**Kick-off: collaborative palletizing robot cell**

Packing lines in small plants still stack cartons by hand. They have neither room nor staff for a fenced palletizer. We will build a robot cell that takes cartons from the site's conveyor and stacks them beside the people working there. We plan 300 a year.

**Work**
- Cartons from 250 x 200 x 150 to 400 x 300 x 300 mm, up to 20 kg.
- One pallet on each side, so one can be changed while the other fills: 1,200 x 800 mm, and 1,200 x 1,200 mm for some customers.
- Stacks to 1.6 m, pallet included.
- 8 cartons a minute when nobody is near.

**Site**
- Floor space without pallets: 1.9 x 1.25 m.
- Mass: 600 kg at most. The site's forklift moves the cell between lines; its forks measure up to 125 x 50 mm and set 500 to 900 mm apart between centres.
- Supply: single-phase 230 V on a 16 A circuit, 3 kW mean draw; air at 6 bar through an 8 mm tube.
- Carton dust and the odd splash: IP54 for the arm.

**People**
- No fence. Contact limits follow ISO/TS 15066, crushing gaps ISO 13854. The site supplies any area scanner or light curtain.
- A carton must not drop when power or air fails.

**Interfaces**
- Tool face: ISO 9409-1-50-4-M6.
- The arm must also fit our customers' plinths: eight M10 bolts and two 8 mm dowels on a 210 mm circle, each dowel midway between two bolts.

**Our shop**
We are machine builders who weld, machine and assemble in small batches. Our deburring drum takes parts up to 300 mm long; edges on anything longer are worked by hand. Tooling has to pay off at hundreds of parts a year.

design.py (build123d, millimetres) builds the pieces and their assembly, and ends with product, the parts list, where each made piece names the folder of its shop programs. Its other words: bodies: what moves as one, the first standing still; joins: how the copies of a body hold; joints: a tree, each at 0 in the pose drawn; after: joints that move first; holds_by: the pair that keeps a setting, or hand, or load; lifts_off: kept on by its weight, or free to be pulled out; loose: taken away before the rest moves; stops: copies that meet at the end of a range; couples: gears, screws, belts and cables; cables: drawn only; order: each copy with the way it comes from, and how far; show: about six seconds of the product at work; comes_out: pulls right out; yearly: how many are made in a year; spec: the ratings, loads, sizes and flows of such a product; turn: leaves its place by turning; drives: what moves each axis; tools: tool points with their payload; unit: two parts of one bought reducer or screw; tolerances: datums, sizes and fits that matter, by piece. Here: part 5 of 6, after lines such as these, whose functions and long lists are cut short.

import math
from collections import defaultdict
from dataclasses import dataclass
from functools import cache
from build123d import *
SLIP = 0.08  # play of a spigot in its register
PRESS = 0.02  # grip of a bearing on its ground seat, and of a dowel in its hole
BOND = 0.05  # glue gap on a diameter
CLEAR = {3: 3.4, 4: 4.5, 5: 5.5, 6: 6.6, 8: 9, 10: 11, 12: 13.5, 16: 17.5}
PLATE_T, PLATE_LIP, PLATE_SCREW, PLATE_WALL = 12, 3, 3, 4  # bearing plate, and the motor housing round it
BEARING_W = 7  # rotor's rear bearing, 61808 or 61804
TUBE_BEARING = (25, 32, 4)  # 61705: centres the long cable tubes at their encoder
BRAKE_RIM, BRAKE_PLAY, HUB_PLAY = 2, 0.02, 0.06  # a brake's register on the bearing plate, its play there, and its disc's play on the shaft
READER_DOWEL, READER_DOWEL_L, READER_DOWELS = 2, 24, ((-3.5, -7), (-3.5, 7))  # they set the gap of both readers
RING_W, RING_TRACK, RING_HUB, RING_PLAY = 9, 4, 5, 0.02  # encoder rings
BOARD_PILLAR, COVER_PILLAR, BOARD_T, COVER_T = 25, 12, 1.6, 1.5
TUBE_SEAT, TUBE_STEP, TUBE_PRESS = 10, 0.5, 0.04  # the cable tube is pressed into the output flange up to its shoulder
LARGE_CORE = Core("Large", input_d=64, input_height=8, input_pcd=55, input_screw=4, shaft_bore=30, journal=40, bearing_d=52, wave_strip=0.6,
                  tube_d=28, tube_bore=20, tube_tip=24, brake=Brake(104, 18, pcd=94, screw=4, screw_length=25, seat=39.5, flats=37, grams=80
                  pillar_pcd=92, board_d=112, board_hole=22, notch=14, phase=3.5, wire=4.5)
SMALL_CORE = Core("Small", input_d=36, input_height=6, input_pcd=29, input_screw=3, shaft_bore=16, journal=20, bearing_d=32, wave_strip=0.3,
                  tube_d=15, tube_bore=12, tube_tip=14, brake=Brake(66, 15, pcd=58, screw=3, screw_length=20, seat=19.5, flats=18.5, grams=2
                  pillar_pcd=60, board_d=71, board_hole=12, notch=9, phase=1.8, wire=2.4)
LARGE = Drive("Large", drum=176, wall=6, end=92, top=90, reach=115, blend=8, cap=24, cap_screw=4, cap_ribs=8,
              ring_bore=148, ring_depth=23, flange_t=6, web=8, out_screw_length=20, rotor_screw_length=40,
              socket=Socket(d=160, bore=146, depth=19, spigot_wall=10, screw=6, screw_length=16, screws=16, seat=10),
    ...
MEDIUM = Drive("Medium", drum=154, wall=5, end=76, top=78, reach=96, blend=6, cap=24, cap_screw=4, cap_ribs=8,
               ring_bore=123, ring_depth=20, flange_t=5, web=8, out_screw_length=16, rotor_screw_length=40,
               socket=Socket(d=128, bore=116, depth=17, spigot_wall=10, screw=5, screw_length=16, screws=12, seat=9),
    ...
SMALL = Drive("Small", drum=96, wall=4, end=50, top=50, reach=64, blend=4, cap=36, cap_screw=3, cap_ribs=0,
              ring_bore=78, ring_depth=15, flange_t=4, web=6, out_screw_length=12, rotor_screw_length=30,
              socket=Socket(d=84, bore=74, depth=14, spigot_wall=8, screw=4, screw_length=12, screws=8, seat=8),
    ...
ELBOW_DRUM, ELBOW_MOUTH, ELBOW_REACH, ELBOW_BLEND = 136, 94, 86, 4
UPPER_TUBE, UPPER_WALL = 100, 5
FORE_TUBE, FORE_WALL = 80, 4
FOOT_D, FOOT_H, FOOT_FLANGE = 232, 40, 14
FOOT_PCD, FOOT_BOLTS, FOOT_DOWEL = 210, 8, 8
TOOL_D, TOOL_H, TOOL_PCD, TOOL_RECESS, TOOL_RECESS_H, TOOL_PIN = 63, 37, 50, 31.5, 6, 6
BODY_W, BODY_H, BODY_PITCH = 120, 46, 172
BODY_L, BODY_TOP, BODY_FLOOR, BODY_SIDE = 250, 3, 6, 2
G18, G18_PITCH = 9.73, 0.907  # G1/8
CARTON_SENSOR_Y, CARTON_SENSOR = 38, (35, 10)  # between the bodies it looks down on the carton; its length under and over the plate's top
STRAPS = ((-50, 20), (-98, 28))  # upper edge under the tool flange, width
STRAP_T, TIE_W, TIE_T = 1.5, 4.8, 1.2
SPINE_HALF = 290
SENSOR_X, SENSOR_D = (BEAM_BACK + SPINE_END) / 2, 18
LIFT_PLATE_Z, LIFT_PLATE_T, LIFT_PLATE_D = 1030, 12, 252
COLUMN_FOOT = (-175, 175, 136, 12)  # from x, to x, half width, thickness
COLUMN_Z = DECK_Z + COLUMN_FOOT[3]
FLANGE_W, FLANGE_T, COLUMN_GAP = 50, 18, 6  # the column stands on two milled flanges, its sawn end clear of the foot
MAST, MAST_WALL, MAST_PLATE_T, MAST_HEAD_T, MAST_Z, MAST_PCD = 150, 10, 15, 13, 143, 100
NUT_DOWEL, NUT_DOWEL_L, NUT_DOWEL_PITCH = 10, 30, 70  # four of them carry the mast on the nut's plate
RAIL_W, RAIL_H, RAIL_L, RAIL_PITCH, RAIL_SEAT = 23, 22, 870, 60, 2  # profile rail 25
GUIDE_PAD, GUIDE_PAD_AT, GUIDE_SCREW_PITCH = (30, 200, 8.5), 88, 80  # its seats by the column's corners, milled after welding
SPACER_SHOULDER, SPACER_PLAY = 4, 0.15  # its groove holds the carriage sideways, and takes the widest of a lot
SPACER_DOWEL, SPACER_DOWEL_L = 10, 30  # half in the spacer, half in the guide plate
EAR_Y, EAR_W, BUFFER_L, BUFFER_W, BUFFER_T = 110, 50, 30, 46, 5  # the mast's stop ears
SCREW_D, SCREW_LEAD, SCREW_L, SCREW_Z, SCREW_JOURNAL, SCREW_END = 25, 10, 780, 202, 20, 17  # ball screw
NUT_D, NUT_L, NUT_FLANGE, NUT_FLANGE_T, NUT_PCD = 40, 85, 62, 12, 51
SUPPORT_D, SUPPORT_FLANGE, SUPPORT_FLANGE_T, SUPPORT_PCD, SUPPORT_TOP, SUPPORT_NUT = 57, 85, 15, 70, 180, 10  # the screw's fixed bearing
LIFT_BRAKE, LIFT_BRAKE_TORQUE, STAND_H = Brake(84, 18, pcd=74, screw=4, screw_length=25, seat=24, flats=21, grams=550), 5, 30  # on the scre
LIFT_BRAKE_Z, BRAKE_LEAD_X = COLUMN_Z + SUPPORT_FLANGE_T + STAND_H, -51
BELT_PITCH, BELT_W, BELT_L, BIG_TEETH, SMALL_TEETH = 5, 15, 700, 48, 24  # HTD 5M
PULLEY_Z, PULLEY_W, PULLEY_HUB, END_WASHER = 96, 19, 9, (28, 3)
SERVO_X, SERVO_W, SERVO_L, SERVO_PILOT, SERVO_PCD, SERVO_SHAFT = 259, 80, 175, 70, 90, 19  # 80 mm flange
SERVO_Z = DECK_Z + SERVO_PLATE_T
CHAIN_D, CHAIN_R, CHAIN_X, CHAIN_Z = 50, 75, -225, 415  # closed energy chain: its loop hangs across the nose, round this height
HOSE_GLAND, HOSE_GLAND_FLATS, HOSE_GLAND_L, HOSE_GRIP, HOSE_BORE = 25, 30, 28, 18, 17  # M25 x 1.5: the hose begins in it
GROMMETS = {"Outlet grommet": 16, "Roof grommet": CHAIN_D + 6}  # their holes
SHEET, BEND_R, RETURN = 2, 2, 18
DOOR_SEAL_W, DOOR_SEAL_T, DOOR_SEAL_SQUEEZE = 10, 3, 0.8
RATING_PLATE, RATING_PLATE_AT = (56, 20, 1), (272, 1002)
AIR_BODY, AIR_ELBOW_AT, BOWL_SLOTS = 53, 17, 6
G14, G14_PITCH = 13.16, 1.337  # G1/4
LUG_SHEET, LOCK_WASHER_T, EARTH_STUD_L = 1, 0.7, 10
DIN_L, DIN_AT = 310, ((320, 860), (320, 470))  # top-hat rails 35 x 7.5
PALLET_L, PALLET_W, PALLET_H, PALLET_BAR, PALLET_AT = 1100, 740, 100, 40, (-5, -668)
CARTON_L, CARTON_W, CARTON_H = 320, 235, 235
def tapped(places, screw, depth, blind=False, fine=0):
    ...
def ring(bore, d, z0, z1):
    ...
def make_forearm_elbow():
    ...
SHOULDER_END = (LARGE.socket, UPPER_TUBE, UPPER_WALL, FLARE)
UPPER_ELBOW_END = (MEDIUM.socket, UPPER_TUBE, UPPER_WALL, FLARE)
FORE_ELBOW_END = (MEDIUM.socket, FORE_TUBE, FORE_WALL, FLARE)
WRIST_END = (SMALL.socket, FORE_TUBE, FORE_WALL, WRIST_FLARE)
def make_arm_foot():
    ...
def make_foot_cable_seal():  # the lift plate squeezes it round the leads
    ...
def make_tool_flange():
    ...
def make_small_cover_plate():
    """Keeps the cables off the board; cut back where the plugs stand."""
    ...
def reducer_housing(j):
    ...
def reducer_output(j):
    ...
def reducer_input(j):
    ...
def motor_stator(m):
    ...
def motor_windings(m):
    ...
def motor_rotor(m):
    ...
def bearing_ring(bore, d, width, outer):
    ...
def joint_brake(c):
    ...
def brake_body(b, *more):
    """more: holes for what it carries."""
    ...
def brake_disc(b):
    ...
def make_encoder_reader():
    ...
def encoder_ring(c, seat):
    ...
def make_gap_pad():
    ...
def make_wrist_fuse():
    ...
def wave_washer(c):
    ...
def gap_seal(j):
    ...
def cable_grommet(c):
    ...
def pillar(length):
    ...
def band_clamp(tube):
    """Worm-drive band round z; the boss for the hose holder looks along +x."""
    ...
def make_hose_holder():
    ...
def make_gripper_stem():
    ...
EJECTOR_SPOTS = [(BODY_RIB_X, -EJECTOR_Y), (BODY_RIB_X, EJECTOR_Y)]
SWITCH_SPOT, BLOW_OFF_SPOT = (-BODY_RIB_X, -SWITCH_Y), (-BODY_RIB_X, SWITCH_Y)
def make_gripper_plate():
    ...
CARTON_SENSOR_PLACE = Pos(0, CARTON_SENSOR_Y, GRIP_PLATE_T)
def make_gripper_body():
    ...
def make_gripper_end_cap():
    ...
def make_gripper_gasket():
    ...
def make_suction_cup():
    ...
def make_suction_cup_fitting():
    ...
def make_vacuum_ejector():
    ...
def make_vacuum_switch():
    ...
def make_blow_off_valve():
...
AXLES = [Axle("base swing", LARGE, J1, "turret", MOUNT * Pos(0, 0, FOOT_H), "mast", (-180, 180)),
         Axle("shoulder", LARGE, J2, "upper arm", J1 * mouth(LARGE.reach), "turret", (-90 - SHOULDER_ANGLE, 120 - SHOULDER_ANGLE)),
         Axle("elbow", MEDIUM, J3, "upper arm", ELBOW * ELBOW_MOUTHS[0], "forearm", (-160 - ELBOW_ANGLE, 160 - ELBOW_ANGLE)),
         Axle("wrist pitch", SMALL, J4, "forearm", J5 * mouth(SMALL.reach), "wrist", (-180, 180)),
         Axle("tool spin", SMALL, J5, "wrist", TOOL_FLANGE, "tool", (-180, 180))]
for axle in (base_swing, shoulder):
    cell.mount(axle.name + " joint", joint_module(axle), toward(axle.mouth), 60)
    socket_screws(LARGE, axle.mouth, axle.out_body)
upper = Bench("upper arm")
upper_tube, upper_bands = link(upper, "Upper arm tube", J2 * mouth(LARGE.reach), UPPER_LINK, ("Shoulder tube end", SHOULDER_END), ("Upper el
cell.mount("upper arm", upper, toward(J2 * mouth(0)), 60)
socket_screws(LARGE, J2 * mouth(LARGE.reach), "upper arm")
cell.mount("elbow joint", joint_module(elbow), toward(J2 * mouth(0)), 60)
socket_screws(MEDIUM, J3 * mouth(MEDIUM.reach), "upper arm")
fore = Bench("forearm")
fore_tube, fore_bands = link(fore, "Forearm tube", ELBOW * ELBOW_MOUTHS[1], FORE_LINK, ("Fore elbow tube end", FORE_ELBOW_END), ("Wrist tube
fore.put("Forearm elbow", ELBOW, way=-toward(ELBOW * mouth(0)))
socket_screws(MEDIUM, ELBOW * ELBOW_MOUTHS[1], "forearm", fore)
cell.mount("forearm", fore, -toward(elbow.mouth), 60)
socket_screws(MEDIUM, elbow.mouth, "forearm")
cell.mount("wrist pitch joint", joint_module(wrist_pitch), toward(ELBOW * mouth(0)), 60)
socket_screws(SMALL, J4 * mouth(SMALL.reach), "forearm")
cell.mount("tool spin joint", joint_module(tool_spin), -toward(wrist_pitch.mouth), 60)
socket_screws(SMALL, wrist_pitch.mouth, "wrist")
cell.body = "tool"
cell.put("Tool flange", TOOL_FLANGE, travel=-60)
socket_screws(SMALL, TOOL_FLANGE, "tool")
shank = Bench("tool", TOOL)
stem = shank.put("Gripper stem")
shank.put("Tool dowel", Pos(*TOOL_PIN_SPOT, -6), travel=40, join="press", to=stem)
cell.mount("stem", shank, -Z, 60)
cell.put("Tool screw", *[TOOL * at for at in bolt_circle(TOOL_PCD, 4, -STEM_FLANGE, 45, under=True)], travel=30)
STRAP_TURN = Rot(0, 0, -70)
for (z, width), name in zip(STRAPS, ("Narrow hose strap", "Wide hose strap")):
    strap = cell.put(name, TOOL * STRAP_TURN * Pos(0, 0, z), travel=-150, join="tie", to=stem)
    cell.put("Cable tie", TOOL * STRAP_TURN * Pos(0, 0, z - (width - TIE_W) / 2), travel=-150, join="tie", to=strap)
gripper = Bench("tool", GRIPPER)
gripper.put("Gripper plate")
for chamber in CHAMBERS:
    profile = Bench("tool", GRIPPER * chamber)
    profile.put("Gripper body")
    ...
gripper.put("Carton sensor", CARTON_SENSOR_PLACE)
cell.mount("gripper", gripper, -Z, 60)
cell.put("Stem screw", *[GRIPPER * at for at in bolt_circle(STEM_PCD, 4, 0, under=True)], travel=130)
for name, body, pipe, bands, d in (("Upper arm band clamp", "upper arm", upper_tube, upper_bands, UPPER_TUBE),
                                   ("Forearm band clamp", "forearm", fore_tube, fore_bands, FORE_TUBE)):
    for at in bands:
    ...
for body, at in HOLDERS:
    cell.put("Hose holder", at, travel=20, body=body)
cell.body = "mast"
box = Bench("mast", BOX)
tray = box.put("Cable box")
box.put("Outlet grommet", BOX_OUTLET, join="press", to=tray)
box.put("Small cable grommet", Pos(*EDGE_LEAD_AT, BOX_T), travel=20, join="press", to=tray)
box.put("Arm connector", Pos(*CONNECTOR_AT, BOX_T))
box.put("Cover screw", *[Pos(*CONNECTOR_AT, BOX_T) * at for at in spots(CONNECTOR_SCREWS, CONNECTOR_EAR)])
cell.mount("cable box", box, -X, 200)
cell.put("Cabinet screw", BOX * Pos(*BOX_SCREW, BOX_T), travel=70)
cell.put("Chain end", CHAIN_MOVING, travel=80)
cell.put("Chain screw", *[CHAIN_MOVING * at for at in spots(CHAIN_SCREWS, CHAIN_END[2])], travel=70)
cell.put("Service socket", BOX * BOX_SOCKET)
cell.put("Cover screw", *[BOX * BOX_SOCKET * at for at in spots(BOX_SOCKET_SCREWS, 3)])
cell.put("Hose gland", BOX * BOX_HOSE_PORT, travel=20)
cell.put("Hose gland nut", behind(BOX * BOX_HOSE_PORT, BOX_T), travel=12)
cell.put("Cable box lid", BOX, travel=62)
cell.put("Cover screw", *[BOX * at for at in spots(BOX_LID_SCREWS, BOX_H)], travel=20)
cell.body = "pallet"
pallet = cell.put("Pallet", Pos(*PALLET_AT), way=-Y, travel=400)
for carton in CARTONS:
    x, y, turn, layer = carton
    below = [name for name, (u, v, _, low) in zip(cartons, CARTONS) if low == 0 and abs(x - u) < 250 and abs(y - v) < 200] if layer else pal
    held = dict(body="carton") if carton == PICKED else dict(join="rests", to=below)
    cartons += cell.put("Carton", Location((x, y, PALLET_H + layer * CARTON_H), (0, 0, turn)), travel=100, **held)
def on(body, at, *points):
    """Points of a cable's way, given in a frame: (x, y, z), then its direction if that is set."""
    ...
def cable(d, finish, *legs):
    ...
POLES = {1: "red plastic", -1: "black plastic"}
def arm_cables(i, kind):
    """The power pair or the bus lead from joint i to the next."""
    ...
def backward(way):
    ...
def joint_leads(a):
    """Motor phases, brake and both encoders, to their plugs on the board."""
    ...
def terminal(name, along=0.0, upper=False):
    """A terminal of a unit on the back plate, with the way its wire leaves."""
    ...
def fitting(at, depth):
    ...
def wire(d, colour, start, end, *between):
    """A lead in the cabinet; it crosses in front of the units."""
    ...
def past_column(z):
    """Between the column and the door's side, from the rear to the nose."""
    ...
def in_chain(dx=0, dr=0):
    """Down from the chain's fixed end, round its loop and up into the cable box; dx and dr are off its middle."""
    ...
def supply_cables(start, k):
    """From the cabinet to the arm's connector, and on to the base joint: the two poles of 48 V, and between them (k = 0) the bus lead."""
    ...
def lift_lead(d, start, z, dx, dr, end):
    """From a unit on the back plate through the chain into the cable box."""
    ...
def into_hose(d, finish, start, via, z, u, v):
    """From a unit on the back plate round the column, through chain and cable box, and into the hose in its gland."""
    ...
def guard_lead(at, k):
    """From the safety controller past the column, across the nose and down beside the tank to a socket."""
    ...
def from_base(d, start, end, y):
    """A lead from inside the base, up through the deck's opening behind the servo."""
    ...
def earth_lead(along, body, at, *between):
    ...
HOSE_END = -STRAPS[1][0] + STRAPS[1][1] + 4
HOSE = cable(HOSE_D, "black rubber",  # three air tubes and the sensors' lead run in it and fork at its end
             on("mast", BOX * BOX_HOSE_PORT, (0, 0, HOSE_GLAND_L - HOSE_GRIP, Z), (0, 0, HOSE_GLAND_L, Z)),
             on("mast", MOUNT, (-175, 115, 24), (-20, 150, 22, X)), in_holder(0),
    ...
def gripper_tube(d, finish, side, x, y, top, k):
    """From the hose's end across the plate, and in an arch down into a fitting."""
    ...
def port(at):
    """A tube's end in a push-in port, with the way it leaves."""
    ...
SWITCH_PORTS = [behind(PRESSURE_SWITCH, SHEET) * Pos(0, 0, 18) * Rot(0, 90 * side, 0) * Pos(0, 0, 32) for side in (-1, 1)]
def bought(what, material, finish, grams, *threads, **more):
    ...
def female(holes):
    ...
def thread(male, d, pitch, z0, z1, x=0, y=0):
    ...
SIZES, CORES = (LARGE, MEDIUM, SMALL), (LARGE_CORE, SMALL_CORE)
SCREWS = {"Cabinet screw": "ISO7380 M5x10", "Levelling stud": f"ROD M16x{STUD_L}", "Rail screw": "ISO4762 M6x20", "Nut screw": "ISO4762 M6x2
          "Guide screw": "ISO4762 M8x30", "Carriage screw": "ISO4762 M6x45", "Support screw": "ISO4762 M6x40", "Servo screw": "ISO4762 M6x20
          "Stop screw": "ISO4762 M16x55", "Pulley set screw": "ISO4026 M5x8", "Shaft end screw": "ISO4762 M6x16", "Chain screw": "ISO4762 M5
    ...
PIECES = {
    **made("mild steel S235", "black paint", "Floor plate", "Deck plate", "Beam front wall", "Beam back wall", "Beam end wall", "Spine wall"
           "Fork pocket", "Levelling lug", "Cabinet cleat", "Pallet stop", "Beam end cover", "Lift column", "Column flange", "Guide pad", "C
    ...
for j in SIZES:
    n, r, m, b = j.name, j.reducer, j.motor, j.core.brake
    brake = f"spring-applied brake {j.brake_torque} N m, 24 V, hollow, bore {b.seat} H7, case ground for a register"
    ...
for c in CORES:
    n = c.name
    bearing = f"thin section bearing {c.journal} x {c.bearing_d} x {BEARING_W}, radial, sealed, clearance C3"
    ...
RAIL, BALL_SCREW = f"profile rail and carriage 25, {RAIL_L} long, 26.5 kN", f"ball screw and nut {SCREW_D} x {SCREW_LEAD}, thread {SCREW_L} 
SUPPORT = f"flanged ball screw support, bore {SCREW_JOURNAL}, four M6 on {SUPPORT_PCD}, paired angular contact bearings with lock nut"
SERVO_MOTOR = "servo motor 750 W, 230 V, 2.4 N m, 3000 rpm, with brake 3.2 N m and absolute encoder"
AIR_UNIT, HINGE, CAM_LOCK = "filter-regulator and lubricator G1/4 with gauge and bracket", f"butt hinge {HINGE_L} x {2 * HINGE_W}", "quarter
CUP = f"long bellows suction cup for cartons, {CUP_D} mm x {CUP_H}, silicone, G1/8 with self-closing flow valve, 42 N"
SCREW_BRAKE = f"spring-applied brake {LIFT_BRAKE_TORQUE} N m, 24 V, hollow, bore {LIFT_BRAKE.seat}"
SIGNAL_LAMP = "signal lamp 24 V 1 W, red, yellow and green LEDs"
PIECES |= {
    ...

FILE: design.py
    "Suction cup fitting": bought(CUP, "aluminium", "#1c2c58 paint", 5, thread(True, G18, G18_PITCH, 0, BODY_FLOOR)),
    "Vacuum ejector": bought("vacuum ejector with silencer and non-return valve, G1/8, 90 L/min at 6 bar", "aluminium", "nickel", 25, thread(True, G18, G18_PITCH, 0, -8)),
    "Blow-off valve": bought("push-in non-return valve G1/8 for tube 4, opens at 1.5 bar", "brass", "nickel", 16, thread(True, G18, G18_PITCH, 0, -8)),
    "Air tank": bought("air tank 3 L, 10 bar, with feet, push-in ports, a drain cock and a non-return valve in its inlet", "steel", "blue paint", 2300),
    "Pressure switch": bought("in-line pressure switch 24 V for tube 8, set to 4.5 bar", "aluminium", "black plastic", 70, female(PRESSURE_SWITCH_HOLE)),
    "Vacuum switch": bought("vacuum switch 24 V, G1/8", "aluminium", "nickel", 20, thread(True, G18, G18_PITCH, 0, -8)),
    "Carton sensor": bought("diffuse light sensor M12, 24 V, with background suppression at 80 mm", "brass", "nickel", 25, thread(True, 12, 1, 0, -CARTON_SENSOR[0])),
    "Profile rail": bought(RAIL, "bearing steel", "ground steel", 2790),
    "Rail carriage": bought(RAIL, "bearing steel", "ground steel", 510, female(CARRIAGE_HOLES)),
    "Ball screw": bought(BALL_SCREW, "bearing steel", "bright steel", 3030, thread(True, SCREW_D, SCREW_LEAD, SCREW_Z, SCREW_Z + SCREW_L), female(SHAFT_END_HOLE)),
    "Ball nut": bought(BALL_SCREW, "bearing steel", "grey steel", 572, thread(False, SCREW_D, SCREW_LEAD, -NUT_FLANGE_T, NUT_L - NUT_FLANGE_T)),
    "Screw support": bought(SUPPORT, "steel C45", "blackened steel", 850),
    "Lift brake": bought(SCREW_BRAKE, "mild steel S235", "zinc steel", LIFT_BRAKE.grams),
    "Lift brake disc": bought(SCREW_BRAKE, "steel hub with linings", "black linings", LIFT_BRAKE.grams // 10),
    "Lift reference sensor": bought("inductive sensor M12, short, 24 V, range 4", "brass", "nickel", 20, thread(True, 12, 1, 0, -REFERENCE_IN)),
    "Screw support rings": bought(SUPPORT, "bearing steel", "bright steel", 230),
    "Lift servo": bought(SERVO_MOTOR, "aluminium and steel", "black paint", 2600),
    "Lift servo shaft": bought(SERVO_MOTOR, "steel", "bright steel", 900, female(SHAFT_END_HOLE)),
    **{name: bought(f"timing pulley HTD 5M, {teeth} teeth, {BELT_W} mm belt, two flanges, bore {shaft}", "aluminium", "aluminium", grams, female(tapped([pulley_set_screw(shaft)], 5, 8)))
       for name, teeth, shaft, grams in (("Screw pulley", BIG_TEETH, SCREW_END, 230), ("Motor pulley", SMALL_TEETH, SERVO_SHAFT, 60))},
    "Timing belt": bought(f"timing belt HTD 5M, 5 mm pitch, {BELT_W} wide, {BELT_L} long", "rubber CR", "black rubber", 40),
    **{name: bought(f"parallel key DIN 6885 {w} x {w} x {KEY_L}", "steel C45", "steel", w - 1) for name, (w, _) in zip(("Screw key", "Motor key"), KEYS.values())},
    "Stop buffer": bought(f"rubber buffer pad {BUFFER_L} x {BUFFER_W} x {BUFFER_T}", "rubber NBR", "black rubber", 9),
    "Door buffer": bought("self-adhesive foam pad {} x {} x {}".format(*DOOR_BUFFER), "foam EPDM", "black rubber", 0.4),
    "Door seal": bought(f"self-adhesive sealing strip {DOOR_SEAL_W} x {DOOR_SEAL_T}", "foam EPDM", "black rubber", 12),
    "Rating plate": bought("blank rating plate {} x {} x {}".format(*RATING_PLATE), "aluminium", "aluminium", 3),
    "Pallet sensor": bought("diffuse light sensor M18, 24 V", "brass", "nickel", 60, thread(True, SENSOR_D, 1, 0, -45)),
    "DIN rail": bought(f"top-hat rail 35 x 7.5, {DIN_L} long", "steel", "zinc steel", 105),
    "Air unit": bought(AIR_UNIT, "aluminium", "aluminium", 700, female(AIR_PORTS)), "Air unit knob": bought(AIR_UNIT, "acetal", "black plastic", 25),
    "Filter bowl": bought(AIR_UNIT, "PC", "#9a9a94 plastic", 50), "Lubricator bowl": bought(AIR_UNIT, "PC", "#9a9a94 plastic", 45),
    "Air shut-off valve": bought("lockable 3/2 hand valve G1/4 for tube 8, which vents what lies behind it", "PBT-GF30", "black plastic", 30, thread(True, G14, G14_PITCH, 0, -9)),
    "Air elbow": bought("swivel push-in elbow G1/4 for tube 8", "brass", "nickel", 35, thread(True, G14, G14_PITCH, 0, -9)),
    "Bulkhead fitting": bought("bulkhead push-in fitting M14 for tube 8", "brass", "black plastic", 22, thread(True, 14, 1, 0, -10)),
    "Bulkhead nut": bought("lock nut M14 x 1", "brass", "nickel", 4, thread(False, 14, 1, 0, 4)),
    "Cable gland": bought("cable gland M20 with cord grip", "brass", "nickel", 40, thread(True, 20, 1.5, 0, -10)),
    "Gland nut": bought("lock nut M20 x 1.5", "brass", "nickel", 8, thread(False, 20, 1.5, 0, 5)),
    "Hose gland": bought("conduit gland M25 for conduit NW 17, with locking ring", "PA6", "black plastic", 12, thread(True, HOSE_GLAND, 1.5, 0, -10)),
    "Hose gland nut": bought("lock nut M25 x 1.5", "brass", "nickel", 10, thread(False, HOSE_GLAND, 1.5, 0, 4)),
    "Guard socket": bought("panel socket M20, 8 poles, 24 V, with screw cap", "brass", "nickel", 55, thread(True, 20, 1.5, 0, -10)),
    "Panel nut": bought("panel nut M22 x 1", "PA6", "black plastic", 2, thread(False, 22, 1, 0, 5)),
    "Emergency stop button": bought("emergency stop button 22, two break contacts, 24 V", "PA6", "red plastic", 60, thread(True, 22, 1, 0, -15)),
    "Push button": bought("lit push button 22, 24 V", "PA6", "green plastic", 30, thread(True, 22, 1, 0, -15)),
    "Brake release button": bought("hold-to-run push button 22, changeover contact, 60 V 4 A", "PA6", "yellow plastic", 30, thread(True, 22, 1, 0, -15)),
    "Parking key switch": bought("key switch 22, raise - 0 - lower, spring return, two channels, 24 V", "PA6", "black plastic", 55, thread(True, 22, 1, 0, -15)),
    "Main switch": bought("main switch 22, 2 pole, 230 V 25 A", "PA6", "red plastic", 110, thread(True, 22, 1, 0, -15)),
    "Signal lamp": bought(SIGNAL_LAMP, "PA6", "black plastic", 35, thread(True, 22, 1, 0, -15)), "Signal lamp lens": bought(SIGNAL_LAMP, "PC", "white plastic", 15),
    "Touch screen": bought("touch screen 7 inch, 24 V 7 W", "PC-ABS", "black plastic", 600, *[thread(True, 4, 0.7, 0, -9, x, y) for x, y in SCREEN_STUDS]),
    "Cabinet fan": bought("fan 120 x 25, 24 V 4 W", "PBT-GF30", "black plastic", 160), "Fan filter": bought("filter grille for a fan of 120", "ABS", "light grey plastic", 50),
    "Hinge frame leaf": bought(HINGE, "stainless steel 304", "stainless steel", 28), "Hinge door leaf": bought(HINGE, "stainless steel 304", "stainless steel", 20),
    "Cam lock": bought(CAM_LOCK, "zinc", "chrome", 45, thread(True, 22, 1, 0, -15)), "Cam lock plug": bought(CAM_LOCK, "zinc", "chrome", 65, female(LOCK_SCREW)),
    "Cam lock tongue": bought("ramped tongue 32 for a cam lock with a square of 8", "steel", "zinc steel", 18),
    "Earth lug": bought("earth ring lug M6 for 4 mm2", "copper", "tin", 2),
    "Earth lock washer": bought("serrated lock washer DIN 6798 A 6.4", "spring steel", "zinc steel", 0.4),
    "Earth stud": bought(f"weld stud M6 x {EARTH_STUD_L}", "steel, coppered", "copper", 2, thread(True, 6, 1, 0, EARTH_STUD_L)),
    **{name: bought(f"rubber edge grommet for a bore of {hole}", "rubber NBR", "black rubber", round(hole / 20, 1)) for name, hole in GROMMETS.items()},
    "Service socket": bought("service socket with flap, 24 V", "zinc", "nickel", 60),
    "Pallet": bought(f"steel pallet {PALLET_L} x {PALLET_W}", "steel", "#0b45ad paint", 14000, prop=True),
    "Carton": bought(f"filled carton {CARTON_L} x {CARTON_W} x {CARTON_H}", "card", "#c8914f paint", 10000, prop=True)}


def copies(piece, shape):
    return [at * shape for at in PLACES[piece]]


if __name__ == "__main__":
    assembly = Compound(children=[
        *copies("Floor plate", make_floor_plate()),  # Floor plate
        *copies("Beam front wall", make_beam_front_wall()),  # Beam front wall
        *copies("Beam back wall", make_beam_back_wall()),  # Beam back wall
        *copies("Beam end wall", make_beam_end_wall()),  # Beam end wall
        *copies("Spine wall", make_spine_wall()),  # Spine wall
        *copies("Spine end wall", make_spine_end_wall()),  # Spine end wall
        *copies("Fork pocket", make_fork_pocket()),  # Fork pocket
        *copies("Deck plate", make_deck_plate()),  # Deck plate
        *copies("Levelling lug", make_levelling_lug()),  # Levelling lug
        *copies("Pallet stop", make_pallet_stop()),  # Pallet stop
        *copies("Cabinet cleat", make_cabinet_cleat()),  # Cabinet cleat
        *copies("Beam end cover", make_beam_end_cover()),  # Beam end cover
        *copies("Cabinet screw", screw(SCREWS["Cabinet screw"])),  # Cabinet screw
        *copies("Floor pad", make_floor_pad()),  # Floor pad
        *copies("Levelling nut", nut(16, *NUTS[16])),  # Levelling nut
        *copies("Levelling stud", screw(SCREWS["Levelling stud"])),  # Levelling stud
        *copies("Pallet sensor", make_pallet_sensor()),  # Pallet sensor
        *copies("Lift mast", make_lift_mast()),  # Lift mast
        *copies("Nut plate", make_nut_plate()),  # Nut plate
        *copies("Nut plate dowel", dowel(NUT_DOWEL, NUT_DOWEL_L)),  # Nut plate dowel
        *copies("Mast head", make_mast_head()),  # Mast head
        *copies("Stop ear", make_stop_ear()),  # Stop ear
        *copies("Stop buffer", make_stop_buffer()),  # Stop buffer
        *copies("Profile rail", make_profile_rail()),  # Profile rail
        *copies("Rail screw", screw(SCREWS["Rail screw"])),  # Rail screw
        *copies("Rail carriage", make_rail_carriage()),  # Rail carriage
        *copies("Ball screw", make_ball_screw()),  # Ball screw
        *copies("Ball nut", make_ball_nut()),  # Ball nut
        *copies("Nut screw", screw(SCREWS["Nut screw"])),  # Nut screw
        *copies("Brake stand", make_brake_stand()),  # Brake stand
        *copies("Lift brake", brake_body(LIFT_BRAKE)),  # Lift brake
        *copies("Lift brake disc", brake_disc(LIFT_BRAKE)),  # Lift brake disc
        *copies("Screw support", make_screw_support()),  # Screw support
        *copies("Screw support rings", make_screw_support_rings()),  # Screw support rings
        *copies("Column foot", make_column_foot()),  # Column foot
        *copies("Lift column", make_lift_column()),  # Lift column
        *copies("Column flange", make_column_flange()),  # Column flange
        *copies("Stop nut", nut(16, *NUTS[16])),  # Stop nut
        *copies("Guide pad", make_guide_pad()),  # Guide pad
        *copies("Chain anchor", make_chain_anchor()),  # Chain anchor
        *copies("Guide plate", make_guide_plate()),  # Guide plate
        *copies("Spacer dowel", dowel(SPACER_DOWEL, SPACER_DOWEL_L)),  # Spacer dowel
        *copies("Carriage spacer", make_carriage_spacer()),  # Carriage spacer
        *copies("Guide screw", screw(SCREWS["Guide screw"])),  # Guide screw
        *copies("Heavy washer M6", ring(6.4, 17, 0, HEAVY_WASHER_T)),  # Heavy washer M6
        *copies("Support screw", screw(SCREWS["Support screw"])),  # Support screw
        *copies("Washer M6", make_washer_m6()),  # Washer M6
        *copies("Carriage screw", screw(SCREWS["Carriage screw"])),  # Carriage screw
        *copies("Stop screw", screw(SCREWS["Stop screw"])),  # Stop screw
        *copies("Lift reference sensor", barrel_sensor(REFERENCE_IN, REFERENCE_OUT)),  # Lift reference sensor
        *copies("Chain end", make_chain_end()),  # Chain end
        *copies("Chain screw", screw(SCREWS["Chain screw"])),  # Chain screw
        *copies("Screw key", parallel_key(SCREW_END)),  # Screw key
        *copies("Screw pulley", timing_pulley(BIG_TEETH, SCREW_END)),  # Screw pulley
        *copies("Pulley set screw", screw(SCREWS["Pulley set screw"])),  # Pulley set screw
        *copies("Shaft end washer", ring(CLEAR[6], END_WASHER[0], 0, END_WASHER[1])),  # Shaft end washer
        *copies("Shaft end screw", screw(SCREWS["Shaft end screw"])),  # Shaft end screw
        *copies("Column bolt", screw(SCREWS["Column bolt"])),  # Column bolt
        *copies("Air tank", make_air_tank()),  # Air tank
        *copies("Hose holder", make_hose_holder()),  # Hose holder
        *copies("Servo plate", make_servo_plate()),  # Servo plate
        *copies("Lift servo", make_lift_servo()),  # Lift servo
        *copies("Lift servo shaft", make_lift_servo_shaft()),  # Lift servo shaft
        *copies("Servo screw", screw(SCREWS["Servo screw"])),  # Servo screw
        *copies("Motor key", parallel_key(SERVO_SHAFT)),  # Motor key
        *copies("Motor pulley", timing_pulley(SMALL_TEETH, SERVO_SHAFT)),  # Motor pulley
        *copies("Timing belt", make_timing_belt()),  # Timing belt
        *copies("Back plate", make_back_plate()),  # Back plate
        *copies("Joint power supply", cased_unit("Joint power supply")),  # Joint power supply
        *copies("Panel screw with thread lock", screw(SCREWS["Panel screw with thread lock"])),  # Panel screw with thread lock
        *copies("Robot controller", cased_unit("Robot controller")),  # Robot controller
        *copies("Lift servo drive", cased_unit("Lift servo drive")),  # Lift servo drive
        *copies("Braking resistor", cased_unit("Braking resistor")),  # Braking resistor
        *copies("Lift braking resistor", cased_unit("Lift braking resistor")),  # Lift braking resistor
        *copies("Valve manifold", cased_unit("Valve manifold")),  # Valve manifold
        *copies("DIN rail", make_din_rail()),  # DIN rail
        *copies("Circuit breaker", din_module("Circuit breaker")),  # Circuit breaker
        *copies("Control power supply", din_module("Control power supply")),  # Control power supply
        *copies("PLC", din_module("PLC")),  # PLC
        *copies("Safety controller", din_module("Safety controller")),  # Safety controller
        *copies("Safety relay", din_module("Safety relay")),  # Safety relay
        *copies("Contactor", din_module("Contactor")),  # Contactor
        *copies("Second contactor", din_module("Second contactor")),  # Second contactor
        *copies("Terminal blocks", din_module("Terminal blocks")),  # Terminal blocks
        *copies("Joint supply breaker", din_module("Joint supply breaker")),  # Joint supply breaker
        *copies("Earth lock washer", make_earth_lock_washer()),  # Earth lock washer
        *copies("Earth lug", make_earth_lug()),  # Earth lug
        *copies("Earth screw", screw(SCREWS["Earth screw"])),  # Earth screw
        *copies("Earth nut", nut(6, *NUTS[6])),  # Earth nut
        *copies("Back plate screw", screw(SCREWS["Back plate screw"])),  # Back plate screw
        *copies("Cabinet nose", make_cabinet_nose()),  # Cabinet nose
        *copies("Cabinet panel", make_cabinet_panel()),  # Cabinet panel
        *copies("Cabinet door side", make_cabinet_door_side()),  # Cabinet door side
        *copies("Cabinet vent side", make_cabinet_vent_side()),  # Cabinet vent side
        *copies("Cabinet hood", make_cabinet_hood()),  # Cabinet hood
        *copies("Door keeper", make_door_keeper()),  # Door keeper
        *copies("Hatch nut", make_clinch_nut()),  # Hatch nut
        *copies("Earth stud", make_earth_stud()),  # Earth stud
        *copies("Roof grommet", edge_grommet("Roof grommet")),  # Roof grommet
        *copies("Mast wiper", make_mast_wiper()),  # Mast wiper
        *copies("Door buffer", make_door_buffer()),  # Door buffer
        *copies("Door seal", make_door_seal()),  # Door seal
        *copies("Rating plate", make_rating_plate()),  # Rating plate
        *copies("Pressure switch", make_pressure_switch()),  # Pressure switch
        *copies("Air unit", make_air_unit()),  # Air unit
        *copies("Air unit knob", make_air_unit_knob()),  # Air unit knob
        *copies("Filter bowl", air_bowl(True)),  # Filter bowl
        *copies("Lubricator bowl", air_bowl(False)),  # Lubricator bowl
        *copies("Air shut-off valve", make_air_shut_off_valve()),  # Air shut-off valve
        *copies("Air elbow", air_elbow(*AIR_ELBOW)),  # Air elbow
        *copies("Air unit screw", screw(SCREWS["Air unit screw"])),  # Air unit screw
        *copies("Air unit nut", nut(5, *NUTS[5])),  # Air unit nut
        *copies("Signal lamp", make_signal_lamp()),  # Signal lamp
        *copies("Signal lamp lens", make_signal_lamp_lens()),  # Signal lamp lens
        *copies("Bulkhead fitting", gland(14, 17, 9, 8)),  # Bulkhead fitting
        *copies("Cable gland", gland(20, 24, 26, 10)),  # Cable gland
        *copies("Emergency stop button", panel_part(22, 45, [(30, 10), (20, 12), (40, 16)])),  # Emergency stop button
        *copies("Push button", panel_part(22, 40, [(29, 8), (22, 4)])),  # Push button
        *copies("Brake release button", panel_part(22, 40, [(29, 8), (22, 4)])),  # Brake release button
        *copies("Parking key switch", make_parking_key_switch()),  # Parking key switch
        *copies("Guard socket", make_guard_socket()),  # Guard socket
        *copies("Main switch", make_main_switch()),  # Main switch
        *copies("Touch screen", make_touch_screen()),  # Touch screen
        *copies("Fan filter", make_fan_filter()),  # Fan filter
        *copies("Bulkhead nut", nut(14, 17, 4)),  # Bulkhead nut
        *copies("Gland nut", nut(20, 24, 5)),  # Gland nut
        *copies("Panel nut", nut(22, 27, 5)),  # Panel nut
        *copies("Nut M4", nut(4, *NUTS[4])),  # Nut M4
        *copies("Cabinet fan", make_cabinet_fan()),  # Cabinet fan

        *copies("Fan screw", screw(SCREWS["Fan screw"])),  # Fan screw
        *copies("Cabinet door", make_cabinet_door()),  # Cabinet door
        *copies("Cam lock", make_cam_lock()),  # Cam lock
        *copies("Cam lock plug", make_cam_lock_plug()),  # Cam lock plug
        *copies("Hinge frame leaf", hinge_leaf(False)),  # Hinge frame leaf
        *copies("Hinge door leaf", hinge_leaf(True)),  # Hinge door leaf
        *copies("Hinge screw", screw(SCREWS["Hinge screw"])),  # Hinge screw
        *copies("Cam lock tongue", make_cam_lock_tongue()),  # Cam lock tongue
        *copies("Service hatch", make_service_hatch()),  # Service hatch
        *copies("Lift plate", make_lift_plate()),  # Lift plate
        *copies("Safety edge", make_safety_edge()),  # Safety edge
        *copies("Foot bolt", screw(SCREWS["Foot bolt"])),  # Foot bolt
        *copies("Foot dowel", dowel(FOOT_DOWEL, 20)),  # Foot dowel
        *copies("Arm foot", make_arm_foot()),  # Arm foot
        *copies("Foot cable seal", make_foot_cable_seal()),  # Foot cable seal
        *copies("Large reducer input", reducer_input(LARGE)),  # Large reducer input
        *copies("Large reducer output", reducer_output(LARGE)),  # Large reducer output
        *copies("Large reducer housing", reducer_housing(LARGE)),  # Large reducer housing
        *copies("Large rotor shaft", make_large_rotor_shaft()),  # Large rotor shaft
        *copies("Large motor rotor", motor_rotor(LARGE.motor)),  # Large motor rotor
        *copies("Large rotor screw", screw(SCREWS["Large rotor screw"])),  # Large rotor screw
        *copies("Large motor housing", make_large_motor_housing()),  # Large motor housing
        *copies("Large motor stator", motor_stator(LARGE.motor)),  # Large motor stator
        *copies("Large motor windings", motor_windings(LARGE.motor)),  # Large motor windings
        *copies("Large bearing inner ring", bearing_ring(LARGE_CORE.journal, LARGE_CORE.bearing_d, BEARING_W, False)),  # Large bearing inner ring
        *copies("Large bearing outer ring", bearing_ring(LARGE_CORE.journal, LARGE_CORE.bearing_d, BEARING_W, True)),  # Large bearing outer ring
        *copies("Large wave washer", wave_washer(LARGE_CORE)),  # Large wave washer
        *copies("Large bearing plate", make_large_bearing_plate()),  # Large bearing plate
        *copies("Bearing plate screw", screw(SCREWS["Bearing plate screw"])),  # Bearing plate screw
        *copies("Large brake", joint_brake(LARGE_CORE)),  # Large brake
        *copies("Large brake disc", brake_disc(LARGE_CORE.brake)),  # Large brake disc
        *copies("Large brake screw", screw(SCREWS["Large brake screw"])),  # Large brake screw
        *copies("Tube bearing outer ring", bearing_ring(*TUBE_BEARING, True)),  # Tube bearing outer ring
        *copies("Tube bearing inner ring", bearing_ring(*TUBE_BEARING, False)),  # Tube bearing inner ring
        *copies("Large motor encoder ring", encoder_ring(LARGE_CORE, LARGE_CORE.ring_seat)),  # Large motor encoder ring
        *copies("Ring set screw", screw(SCREWS["Ring set screw"])),  # Ring set screw
        *copies("Large output flange", make_large_output_flange()),  # Large output flange
        *copies("Large output dowel", diamond_pin(LARGE)),  # Large output dowel
        *copies("Large cable tube", make_large_cable_tube()),  # Large cable tube
        *copies("Large cable grommet", cable_grommet(LARGE_CORE)),  # Large cable grommet
        *copies("Large joint housing", make_large_joint_housing()),  # Large joint housing
        *copies("Large reducer screw", screw(SCREWS["Large reducer screw"])),  # Large reducer screw
        *copies("Large gap seal", gap_seal(LARGE)),  # Large gap seal
        *copies("Large output screw", screw(SCREWS["Large output screw"])),  # Large output screw
        *copies("Large output encoder ring", encoder_ring(LARGE_CORE, LARGE_CORE.tube_tip)),  # Large output encoder ring
        *copies("Motor encoder reader", make_encoder_reader()),  # Motor encoder reader
        *copies("Output encoder reader", make_encoder_reader()),  # Output encoder reader
        *copies("Reader dowel", dowel(READER_DOWEL, READER_DOWEL_L)),  # Reader dowel
        *copies("Reader screw", screw(SCREWS["Reader screw"])),  # Reader screw
        *copies("Board pillar", pillar(BOARD_PILLAR)),  # Board pillar
        *copies("Large drive board", make_large_drive_board()),  # Large drive board
        *copies("Cover pillar", pillar(COVER_PILLAR)),  # Cover pillar
        *copies("Large cover plate", make_large_cover_plate()),  # Large cover plate
        *copies("Large heat block", make_large_heat_block()),  # Large heat block
        *copies("Heat block screw", screw(SCREWS["Heat block screw"])),  # Heat block screw
        *copies("Gap pad", make_gap_pad()),  # Gap pad
        *copies("Cover screw", screw(SCREWS["Cover screw"])),  # Cover screw
        *copies("Large cap gasket", make_large_cap_gasket()),  # Large cap gasket
        *copies("Large joint cap", make_large_joint_cap()),  # Large joint cap
        *copies("Cap screw M4", screw(SCREWS["Cap screw M4"])),  # Cap screw M4
        *copies("Large socket screw", screw(SCREWS["Large socket screw"])),  # Large socket screw
        *copies("Upper arm tube", make_upper_arm_tube()),  # Upper arm tube
        *copies("Shoulder tube end", make_shoulder_tube_end()),  # Shoulder tube end
        *copies("Upper elbow tube end", make_upper_elbow_tube_end()),  # Upper elbow tube end
        *copies("Sleeve screw", screw(SCREWS["Sleeve screw"])),  # Sleeve screw
        *copies("Medium reducer input", reducer_input(MEDIUM)),  # Medium reducer input
        *copies("Medium reducer output", reducer_output(MEDIUM)),  # Medium reducer output
        *copies("Medium reducer housing", reducer_housing(MEDIUM)),  # Medium reducer housing
        *copies("Medium rotor shaft", make_medium_rotor_shaft()),  # Medium rotor shaft
        *copies("Medium motor rotor", motor_rotor(MEDIUM.motor)),  # Medium motor rotor
        *copies("Medium motor housing", make_medium_motor_housing()),  # Medium motor housing
        *copies("Medium motor stator", motor_stator(MEDIUM.motor)),  # Medium motor stator
        *copies("Medium motor windings", motor_windings(MEDIUM.motor)),  # Medium motor windings
        *copies("Medium brake", joint_brake(LARGE_CORE)),  # Medium brake
        *copies("Medium brake disc", brake_disc(LARGE_CORE.brake)),  # Medium brake disc
        *copies("Medium output flange", make_medium_output_flange()),  # Medium output flange
        *copies("Medium output dowel", diamond_pin(MEDIUM)),  # Medium output dowel
        *copies("Medium cable tube", make_medium_cable_tube()),  # Medium cable tube
        *copies("Medium joint housing", make_medium_joint_housing()),  # Medium joint housing
        *copies("Medium reducer screw", screw(SCREWS["Medium reducer screw"])),  # Medium reducer screw
        *copies("Medium gap seal", gap_seal(MEDIUM)),  # Medium gap seal
        *copies("Medium output screw", screw(SCREWS["Medium output screw"])),  # Medium output screw
        *copies("Medium cover plate", make_medium_cover_plate()),  # Medium cover plate
        *copies("Medium heat block", make_medium_heat_block()),  # Medium heat block
        *copies("Wrist fuse", make_wrist_fuse()),  # Wrist fuse
        *copies("Medium cap gasket", make_medium_cap_gasket()),  # Medium cap gasket
        *copies("Medium joint cap", make_medium_joint_cap()),  # Medium joint cap
        *copies("Medium socket screw", screw(SCREWS["Medium socket screw"])),  # Medium socket screw
        *copies("Forearm tube", make_forearm_tube()),  # Forearm tube
        *copies("Fore elbow tube end", make_fore_elbow_tube_end()),  # Fore elbow tube end
        *copies("Wrist tube end", make_wrist_tube_end()),  # Wrist tube end
        *copies("Forearm elbow", make_forearm_elbow()),  # Forearm elbow
        *copies("Small reducer input", reducer_input(SMALL)),  # Small reducer input
        *copies("Small reducer output", reducer_output(SMALL)),  # Small reducer output
        *copies("Small reducer housing", reducer_housing(SMALL)),  # Small reducer housing
        *copies("Small rotor shaft", make_small_rotor_shaft()),  # Small rotor shaft
        *copies("Small motor rotor", motor_rotor(SMALL.motor)),  # Small motor rotor
        *copies("Small rotor screw", screw(SCREWS["Small rotor screw"])),  # Small rotor screw
        *copies("Small motor housing", make_small_motor_housing()),  # Small motor housing
        *copies("Small motor stator", motor_stator(SMALL.motor)),  # Small motor stator
        *copies("Small motor windings", motor_windings(SMALL.motor)),  # Small motor windings
        *copies("Small bearing inner ring", bearing_ring(SMALL_CORE.journal, SMALL_CORE.bearing_d, BEARING_W, False)),  # Small bearing inner ring
        *copies("Small bearing outer ring", bearing_ring(SMALL_CORE.journal, SMALL_CORE.bearing_d, BEARING_W, True)),  # Small bearing outer ring
        *copies("Small wave washer", wave_washer(SMALL_CORE)),  # Small wave washer
        *copies("Small bearing plate", make_small_bearing_plate()),  # Small bearing plate
        *copies("Small brake", joint_brake(SMALL_CORE)),  # Small brake
        *copies("Small brake disc", brake_disc(SMALL_CORE.brake)),  # Small brake disc
        *copies("Small brake screw", screw(SCREWS["Small brake screw"])),  # Small brake screw
        *copies("Small motor encoder ring", encoder_ring(SMALL_CORE, SMALL_CORE.ring_seat)),  # Small motor encoder ring
        *copies("Small output flange", make_small_output_flange()),  # Small output flange
        *copies("Small output dowel", diamond_pin(SMALL)),  # Small output dowel
        *copies("Small cable tube", make_small_cable_tube()),  # Small cable tube
        *copies("Small cable grommet", cable_grommet(SMALL_CORE)),  # Small cable grommet
        *copies("Small joint housing", make_small_joint_housing()),  # Small joint housing
        *copies("Small reducer screw", screw(SCREWS["Small reducer screw"])),  # Small reducer screw
        *copies("Small gap seal", gap_seal(SMALL)),  # Small gap seal
        *copies("Small output screw", screw(SCREWS["Small output screw"])),  # Small output screw
        *copies("Small output encoder ring", encoder_ring(SMALL_CORE, SMALL_CORE.tube_tip)),  # Small output encoder ring
        *copies("Small drive board", make_small_drive_board()),  # Small drive board
        *copies("Small cover plate", make_small_cover_plate()),  # Small cover plate
        *copies("Small cap gasket", make_small_cap_gasket()),  # Small cap gasket
        *copies("Small joint cap", make_small_joint_cap()),  # Small joint cap
        *copies("Cap screw M3", screw(SCREWS["Cap screw M3"])),  # Cap screw M3
        *copies("Small socket screw", screw(SCREWS["Small socket screw"])),  # Small socket screw
        *copies("Tool flange", make_tool_flange()),  # Tool flange
        *copies("Gripper stem", make_gripper_stem()),  # Gripper stem
        *copies("Tool dowel", dowel(TOOL_PIN, 12)),  # Tool dowel
        *copies("Tool screw", screw(SCREWS["Tool screw"])),  # Tool screw
        *copies("Narrow hose strap", hose_strap(STRAPS[0][1])),  # Narrow hose strap
        *copies("Wide hose strap", hose_strap(STRAPS[1][1])),  # Wide hose strap
        *copies("Cable tie", hose_strap(TIE_W, STRAP_T, TIE_T)),  # Cable tie
        *copies("Gripper plate", make_gripper_plate()),  # Gripper plate
        *copies("Gripper body", make_gripper_body()),  # Gripper body
        *copies("Gripper screw", screw(SCREWS["Gripper screw"])),  # Gripper screw
        *copies("Gripper gasket", make_gripper_gasket()),  # Gripper gasket
        *copies("Gripper end cap", make_gripper_end_cap()),  # Gripper end cap
        *copies("Vacuum ejector", make_vacuum_ejector()),  # Vacuum ejector
        *copies("Vacuum switch", make_vacuum_switch()),  # Vacuum switch
        *copies("Carton sensor", barrel_sensor(*CARTON_SENSOR)),  # Carton sensor
        *copies("Blow-off valve", make_blow_off_valve()),  # Blow-off valve
        *copies("Suction cup fitting", make_suction_cup_fitting()),  # Suction cup fitting
        *copies("Suction cup", make_suction_cup()),  # Suction cup
        *copies("Stem screw", screw(SCREWS["Stem screw"])),  # Stem screw
        *copies("Upper arm band clamp", band_clamp(UPPER_TUBE)),  # Upper arm band clamp
        *copies("Forearm band clamp", band_clamp(FORE_TUBE)),  # Forearm band clamp
        *copies("Cable box", make_cable_box()),  # Cable box
        *copies("Outlet grommet", edge_grommet("Outlet grommet")),  # Outlet grommet
        *copies("Arm connector", make_arm_connector()),  # Arm connector
        *copies("Service socket", make_service_socket()),  # Service socket
        *copies("Cable box lid", make_cable_box_lid()),  # Cable box lid
        *copies("Hose gland", make_hose_gland()),  # Hose gland
        *copies("Hose gland nut", nut(HOSE_GLAND, HOSE_GLAND_FLATS, 4)),  # Hose gland nut
        *copies("Pallet", make_pallet()),  # Pallet
        *copies("Carton", make_carton()),  # Carton
    ])

# Electrics
# 230 V, 16 A: gland, main switch, circuit breaker C16; from there to the control power supply, and through two contactors in series
#   to the joint power supply and the lift servo drive.
# 48 V, 62 A, from the joint power supply, through the joint supply breaker C32: a pair of 6 mm2 (FEP) plugs into base, shoulder and elbow in turn, and from the
#   15 A wrist fuse a pair of 1.5 mm2 goes to the wrists' terminals. The controller holds the sum to 32 A in the mean and 60 A at peak. The braking chopper lies on the arm's side
#   of the breaker and takes 54 A, 2.9 kW; base and shoulder together return 2.3 kW at most.
# 24 V, 10 A, from the control power supply, over the fused terminal blocks: PLC, robot and safety controllers, safety relay, touch screen, fan, lamp, valves and sensors.
# Brake feed, 48 V, fused 2 A (slow), as its plugs are rated: through the safety relay's delayed contacts and the brake release button to the fourth core of the bus lead.
# Joint motors: the bridge of that joint's drive board, by three phase leads; 42 A at peak in base and shoulder, 24 A in the elbow (4 mm2), 11 A in the wrists (1 mm2).
# Joint brakes: from the brake feed by the board's brake switch, pulsed down to 24 V and then to a holding 12 V, by the brake lead.
# Joint encoders, both absolute: 3.3 V and two inputs of the same board, each by its lead; their zeros are stored when the arm is calibrated.
# The boards hear the robot controller over the bus lead (CAN); its plugs are JST PH on all five, and the encoders' the smaller ZH, so neither fits the other's socket.
#   The tool spin board's spare bus socket takes the terminating plug, which is not drawn
# Lift motor, its brake and encoder: the lift servo drive, by the servo cable. Brake on the screw: the same drive, by its lead.
#   The drive closes both brakes when the motor loses its load, as with a broken belt. Lowering returns 225 W, 65 W in the mean, to the lift braking resistor,
#   whose lead also takes its thermal cut-out to the drive.
# Valves, lamp, buttons, pallet sensors and pressure switch: the PLC, each by its lead. When the pressure falls, the carton is set down on the tank's air.
# Air: plant, shut-off valve, filter-regulator, lubricator, bulkhead, pressure switch, tank, valves, ejectors. Without 24 V the suction valves stay as they were:
#   an idle gripper draws no air, and a held carton stays held. For service the shut-off valve is locked and the tank's cock opened.
# Service socket: the robot controller, by its lead in the chain. Vacuum switches and carton sensor: PLC inputs, by the lead in the hose.
#   A carton counts as held only while the switches read vacuum and the sensor sees it.
# Earth: from the terminal blocks by a lead each to the shell, the door and the back plate, which is bolted to base and column.
# Stop button and safety controller open the safety relay on two channels. Its instant contacts tell robot controller, lift servo drive and PLC, and the motors brake.
#   After 0.5 s its delayed contacts cut the lift's safe torque off input, the brake feed and both contactors, whose mirror contacts it checks before a restart.
#   All brakes close, and the vacuum stays on.
# The safety controller compares both encoders and the motor current of each joint, over the bus lead, and the lift's encoder with the reference sensor, by their leads.
#   It holds arm and carton to 250 mm/s (0.8 J for 25 kg), stops them at a contact force of 140 N (ISO/TS 15066), and keeps them ahead of the cabinet's rear wall,
#   where the operator stands. It frees full speed only while a scanner or curtain on the first guard socket reports its field clear. The second takes a pendant,
#   with a stop button for outside the arm's sweep and an enabling switch for teaching.
# It also keeps the lift at or above its work floor: 303 under the safety edge and 404 under the shoulder's drum. Only while the field is clear may it sink to 120,
#   an arm's room (ISO 13854); when the field is broken there, the arm stops and the lift can only rise. Otherwise it moves under the work floor only while the parking key
#   is held, at 10 mm/s and with the arm at rest. The safety edge then stops it within 0.5 mm and sends it back up; power stays on, and the key can always raise it.
# To free someone from the arm, the brake release button is held: it puts 24 V on the brake feed, and the joint chosen on the screen slips in short pulses, its phases shorted.
CABLES = [
    HOSE,
    cable(CHAIN_D, "black plastic", in_chain()),
    *[gripper_tube(6, "clear", side, side * BODY_PITCH / 2 + x, y, 20, k) for side in (-1, 1) for k, (x, y) in zip((-1, 1), EJECTOR_SPOTS)],
    *[gripper_tube(4, "light grey plastic", side, side * BODY_PITCH / 2 + SWITCH_SPOT[0], SWITCH_SPOT[1], 23, 0) for side in (-1, 1)],
    *[gripper_tube(4, "clear", side, side * BODY_PITCH / 2 + BLOW_OFF_SPOT[0], BLOW_OFF_SPOT[1], 18, 2) for side in (-1, 1)],
    cable(3, "light grey plastic", on("tool", TOOL * STRAP_TURN, (HOSE_AT_STEM, 7, -HOSE_END, -Z)),
          on("tool", GRIPPER, (27, 0, 20, Y), (28, 24, 36, Z)), on("tool", GRIPPER * CARTON_SENSOR_PLACE, (14, -7, 43), (0, 0, 28, -Z), (0, 0, CARTON_SENSOR[1], -Z))),
    *[wire(LARGE_CORE.wire, finish.split()[0], terminal("Joint power supply", -0.85 - 0.1 * k), terminal("Joint supply breaker", k)) for k, finish in POLES.items()],
    *[lead for k in POLES for lead in supply_cables(terminal("Joint supply breaker", k, True) + on("base", HERE, (370, -85 + 5 * k, 600)), k)],
    *supply_cables(terminal("Robot controller", -1), 0),
    *[wire(LARGE_CORE.wire, finish.split()[0], terminal("Joint supply breaker", k, True), terminal("Braking resistor", 0.5 * k), (440 + 5 * k, -40, 400))
      for k, finish in POLES.items()],
    *[lead for i in range(4) for kind in ("power", "bus") for lead in arm_cables(i, kind)],
    *[lead for axle in AXLES for lead in joint_leads(axle)],
    wire(9, "black", on("base", MAINS_GLAND, (0, 0, 60, -Z), (0, 0, -20, -Z), (0, 60, -70)), fitting(MAIN_SWITCH, 45), (600, -40, 450)),
    wire(7, "black", fitting(MAIN_SWITCH * Pos(4, 4), 45), terminal("Circuit breaker", 0, True), (480, -80, 800), (220, -60, 950)),
    wire(5, "black", terminal("Circuit breaker", 1), terminal("Control power supply", -1)),
    wire(7, "black", terminal("Circuit breaker", -1), terminal("Contactor", 0, True)),
    wire(7, "black", terminal("Contactor", 1), terminal("Second contactor", 0, True), (262, -25, 470)),
    wire(7, "black", terminal("Second contactor", 1), terminal("Joint power supply", 1), (400, -75, 300)),
    wire(6, "black", terminal("Second contactor", 0), terminal("Lift servo drive", 1)),
    wire(3, "green", fitting(MAIN_SWITCH * Pos(-4, -4), 45), terminal("Terminal blocks", 0.8, True), (520, -70, 640), (400, -70, 560)),  # the supply's earth core
    earth_lead(-1, "base", EARTH), earth_lead(-0.8, "base", SHELL_EARTH, (200, -85, 365)), earth_lead(-0.6, "door", DOOR_EARTH, (225, -80, 400)),
    lift_lead(4, terminal("Robot controller", -0.5), 885, -4, 15, on("mast", BOX, (-40, -12, 27)) + on("mast", BOX * BOX_SOCKET, (0, 0, -14, Z))),
    lift_lead(3, terminal("Safety controller", -1), 892, 8, 13, on("mast", BOX, (0, -24, 32), (*EDGE_LEAD_AT, 10, -Z), (*EDGE_LEAD_AT, -LIFT_PLATE_T, -Z))),
    wire(5, "blue", terminal("Control power supply", 0, True), terminal("Terminal blocks", -1, True)),
    *[wire(4, "blue", terminal("Terminal blocks", k, True), terminal(name, 0.5)) for k, name in ((-0.6, "PLC"), (-0.2, "Robot controller"), (0.2, "Safety relay"))],
    wire(4, "blue", terminal("Terminal blocks", 0, True), terminal("Safety controller", 0.5)),
    *[wire(4, "yellow", terminal("Safety controller", k), end)
      for k, end in ((-0.5, terminal("Safety relay", -1, True)), (0, terminal("Robot controller", 0.75)), (1, terminal("Lift servo drive", -0.8)[:1]))],
    wire(4, "yellow", fitting(BUTTON_PLACES[4], 40), terminal("Safety controller", 1, True), (510, -85, 860)),
    *[guard_lead(at, k) for k, at in enumerate(GUARD_PLACES)],
    wire(6, "orange", terminal("Lift servo drive", 0.75)[:1], terminal("Lift braking resistor", -1), (470, -85, 622)),
    wire(5, "grey", fitting(BUTTON_PLACES[0], 45), terminal("Safety relay", -0.5, True), (520, -85, 740), (300, -85, 600)),
    *[wire(4, "blue", terminal("Safety relay", k), terminal(name, -1), (x, -35, 375))  # coil and mirror contact
      for k, name, x in ((0, "Contactor", 205), (-0.5, "Second contactor", 225))],
    wire(4, "yellow", terminal("Safety relay", 0, True), terminal("Robot controller", -0.75)),  # protective stop, two channels
    wire(5, "yellow", terminal("Safety relay", 0.5, True), terminal("Lift servo drive", -0.5)),  # safe stop and safe torque off
    wire(3, "yellow", terminal("Safety relay", 1, True), terminal("PLC", -0.5)),
    wire(3, "red", terminal("Joint power supply", -0.5), terminal("Terminal blocks", 1)),  # the brake feed: to its fuse, the relay, the button and the bus lead
    wire(3, "red", terminal("Terminal blocks", 0.4), terminal("Safety relay", 1)),
    *[wire(3, colour, fitting(BUTTON_PLACES[3] * Pos(4 * k, 0), 40), end, (500, -100, 700 + 5 * k), (380, -95, 570 + 5 * k))
      for k, colour, end in ((-1, "red", terminal("Safety relay", -1)), (0, "blue", terminal("Terminal blocks", 0.5, True)), (1, "red", terminal("Robot controller", -0.9)))],
    wire(5, "grey", terminal("PLC", -1), terminal("Robot controller", 1)),
    wire(5, "grey", terminal("Robot controller"), terminal("Lift servo drive", -1)),
    wire(8, "orange", terminal("Lift servo drive"), on("base", SERVO, (SERVO_W / 2 + 14, 0, SERVO_Z + SERVO_L - 58, X), (SERVO_W / 2 + 60, -20, SERVO_Z + SERVO_L - 40))),
    *[wire(4, "grey", fitting(at, depth), terminal("PLC", k, True), (480, -40, 880))
      for k, at, depth in ((1, SCREEN, 32), (0.7, LAMP, 18), (0.4, BUTTON_PLACES[1], 40), (0.1, BUTTON_PLACES[2], 40))],
    wire(4, "grey", terminal("Valve manifold"), terminal("PLC", 1)),
    *[wire(2, colour, fitting(FAN_MOUNT * Pos(4 * k, 0), SHEET + 23), terminal("Terminal blocks", 0.7 + 0.1 * k)) for k, colour in ((-1, "red"), (1, "blue"))],
    *[from_base(4, on("base", HERE, (SENSOR_X, side * (SPINE_HALF - 55), wall_z, -Y * side), (SENSOR_X + 60, side * 170, wall_z)), terminal("Terminal blocks", 0.2 * side), 28 * side)
      for side in (-1, 1)],
    from_base(4, on("base", HERE, (-LIFT_BRAKE.d / 2, 0, LIFT_BRAKE_Z + 13, -X), (BRAKE_LEAD_X - 3, 0, LIFT_BRAKE_Z - 5, -Z), (BRAKE_LEAD_X, 0, COLUMN_Z + 5, -Z),
                    (BRAKE_LEAD_X, 0, PULLEY_Z, -Z), (0, 0, wall_z, X)), terminal("Lift servo drive", 0.5), 0),
    wire(3, "grey", on("base", REFERENCE, (0, 0, REFERENCE_OUT, Z), (13, 0, REFERENCE_OUT + 13, X), (70, 10, 13, X), (140, 20, 13, X)),
         terminal("Safety controller", 0.4, True), (330, -125, 600), (440, -85, 880)),
    cable(3, "grey plastic", terminal("PLC", -0.2), on("base", HERE, (260, -95, 720)), past_column(690), on("base", HERE, (-260, -128, 690)),
          on("base", PRESSURE_SWITCH, (0, 45, -20, -Y), (0, 15, -16, -Y))),
    cable(8, "clear", on("base", AIR_MOUNT * AIR_OUTLET, (AIR_ELBOW[1] - 12, 0, AIR_ELBOW_AT, X)), on("base", BULKHEAD_PLACES[-1], (0, 0, 0, -Z))),
    cable(8, "blue plastic", fitting(BULKHEAD_PLACES[-1], 10)[:1], on("base", HERE, (-265, -122, 530, Z), (-275, -112, 575, Z)), backward(port(SWITCH_PORTS[1]))),
    cable(8, "blue plastic", port(SWITCH_PORTS[0]), on("base", HERE, (-295, 68, 578, -Z), (-306, -60, 314, -Z)), backward(port(TANK_PORTS[0])[:1])),
    cable(8, "blue plastic", port(TANK_PORTS[1]), on("base", HERE, (-160, -100, 335)), backward(past_column(360)), on("base", HERE, (420, -95, 500)),
          backward(terminal("Valve manifold", -1))),
    *[into_hose(8, "blue plastic", terminal("Valve manifold", 0.7 + 0.3 * k)[:1], (420, -110, 730 + 5 * k), 950 + 5 * k, 4 * k, 0) for k in (-1, 1)],
    into_hose(4, "blue plastic", terminal("Valve manifold", -0.4)[:1], (420, -115, 715), 938, 0, -5.5),
    into_hose(4, "light grey plastic", terminal("PLC", 0.2), (280, -85, 860), 965, 0, 5.5)]


def fit(d, z, size="H7"):
    """A round seat about a piece's z axis."""
    return {"at": [0, 0, z], "d": d, "size": size}


def face(x, y, z, within=0.02):
    """A flat seat through this point."""
    return {"at": [x, y, z], "place": within}


def toleranced(*features):
    return {"general": "ISO 2768-mK", "features": list(features)}


TOLERANCES = {"Arm foot": toleranced(fit(LARGE.socket.bore, FOOT_H - 4)), "Tool flange": toleranced(fit(SMALL.socket.bore, -3), fit(TOOL_RECESS, 3 - TOOL_H)),
              "Gripper stem": toleranced(fit(TOOL_RECESS - SLIP, 2, "js7")), "Brake stand": toleranced(fit(SUPPORT_D + 0.05, STAND_H / 2)),
              "Forearm elbow": toleranced(fit(MEDIUM.socket.bore, ELBOW_MOUTH - 3), {"at": [ELBOW_REACH - 3, 0, 0], "d": MEDIUM.socket.bore, "size": "H7"}),
              **{f"{name} tube end": toleranced(fit(end[0].bore - SLIP, -3, "js7"))
                 for name, end in (("Shoulder", SHOULDER_END), ("Upper elbow", UPPER_ELBOW_END), ("Fore elbow", FORE_ELBOW_END), ("Wrist", WRIST_END))},
              **{f"{j.name} bearing plate": toleranced(fit(j.core.bearing_d, BEARING_W / 2, "H6"), fit(j.motor.d, 1.5, "h7"),
                                                       fit(j.core.brake.d, PLATE_T + 1) | {"position": 0.05}) for j in (LARGE, SMALL)}}
for j in SIZES:
    s, c, r, m = j.socket, j.core, j.reducer, j.motor
    tube_seat, (inner, outer, width) = c.tube_d - 2 * TUBE_STEP, TUBE_BEARING
    at_bearing = j.shaft_end - width / 2
    TOLERANCES |= {f"{j.name} joint housing": toleranced(fit(j.ring_bore, 5 - j.end), {"at": [j.reach - 3, 0, 0], "d": s.bore, "size": "H7"}),
                   f"{j.name} motor housing": toleranced(fit(j.ring_bore - SLIP, 5 - j.end, "js7"), fit(r.body_d, j.seat + 5), fit(m.d + BOND, j.stack_end)),
                   f"{j.name} output flange": toleranced(fit(s.bore - SLIP, j.collar - 3, "js7"), fit(r.out_d, j.output + 1), fit(tube_seat, j.output - 5)),
                   f"{j.name} cable tube": toleranced(fit(tube_seat + TUBE_PRESS, j.output - 5, "js6"), fit(c.tube_tip - RING_PLAY, j.tube_end - 5, "js6"),
                                                      *[fit(inner - PRESS, at_bearing, "js6")] * (c is LARGE_CORE)),
                   f"{j.name} rotor shaft": toleranced(fit(c.journal + PRESS, j.bearing + BEARING_W / 2, [-0.011, 0]) | {"ra": 0.8}, fit(c.input_d, j.input - 1),
                                                       fit(m.bore - BOND, j.stack_start + 5, "js7"), fit(c.ring_seat - RING_PLAY, j.shaft_end - 5, "js6"),
                                                       fit(c.brake.seat - HUB_PLAY, j.brake - 1, "js7"),
                                                       *[face(side * (c.brake.flats - HUB_PLAY) / 2, 0, j.brake + 5) for side in (-1, 1)],
                                                       *[fit(outer - PRESS, at_bearing, "js6")] * (c is LARGE_CORE))}

# The lift's weldments are milled in two set-ups each: guide pads with column flanges, and rail seats with mast head and the nut plate's dowels.
# Support and nut then stand square to the rails within 0.4 mrad together.
TOLERANCES |= {"Column foot": toleranced(face(SUPPORT_PCD / 2, 0, COLUMN_FOOT[3])) | {"datums": [[SUPPORT_PCD / 2, 0, 0]]},
               "Column flange": toleranced(face(FLANGE_W / 2, 40, 0)), "Guide pad": toleranced(face(0, GUIDE_SCREW_PITCH / 2, GUIDE_PAD[2])),
               "Carriage spacer": toleranced(*[face(side * SPACER_GROOVE / 2, 0, -SPACER_SHOULDER / 2) for side in (-1, 1)]),
               "Mast head": toleranced(face(MAST_PCD / 3, 0, MAST_HEAD_T, 0.05)),
               "Lift mast": toleranced(face(*point(RAIL_PLACES[1], 0, RAIL_PITCH / 2, 0))) | {"datums": [point(RAIL_PLACES[0], 0, RAIL_PITCH / 2, 0)]},
               "Nut plate": toleranced(*[{"at": point(at, 0, 0, -5), "d": NUT_DOWEL - PRESS, "position": 0.04} for at in NUT_PLATE_DOWELS.places])
               | {"datums": [[0, NUT_PCD / 2, 0]]},
               "together": [["Lift mast", "Nut plate"]]}

product = {
    "name": "Collaborative palletizing robot cell", "yearly": 300,
    "pieces": PIECES, "bodies": BODIES, "joins": JOINS,
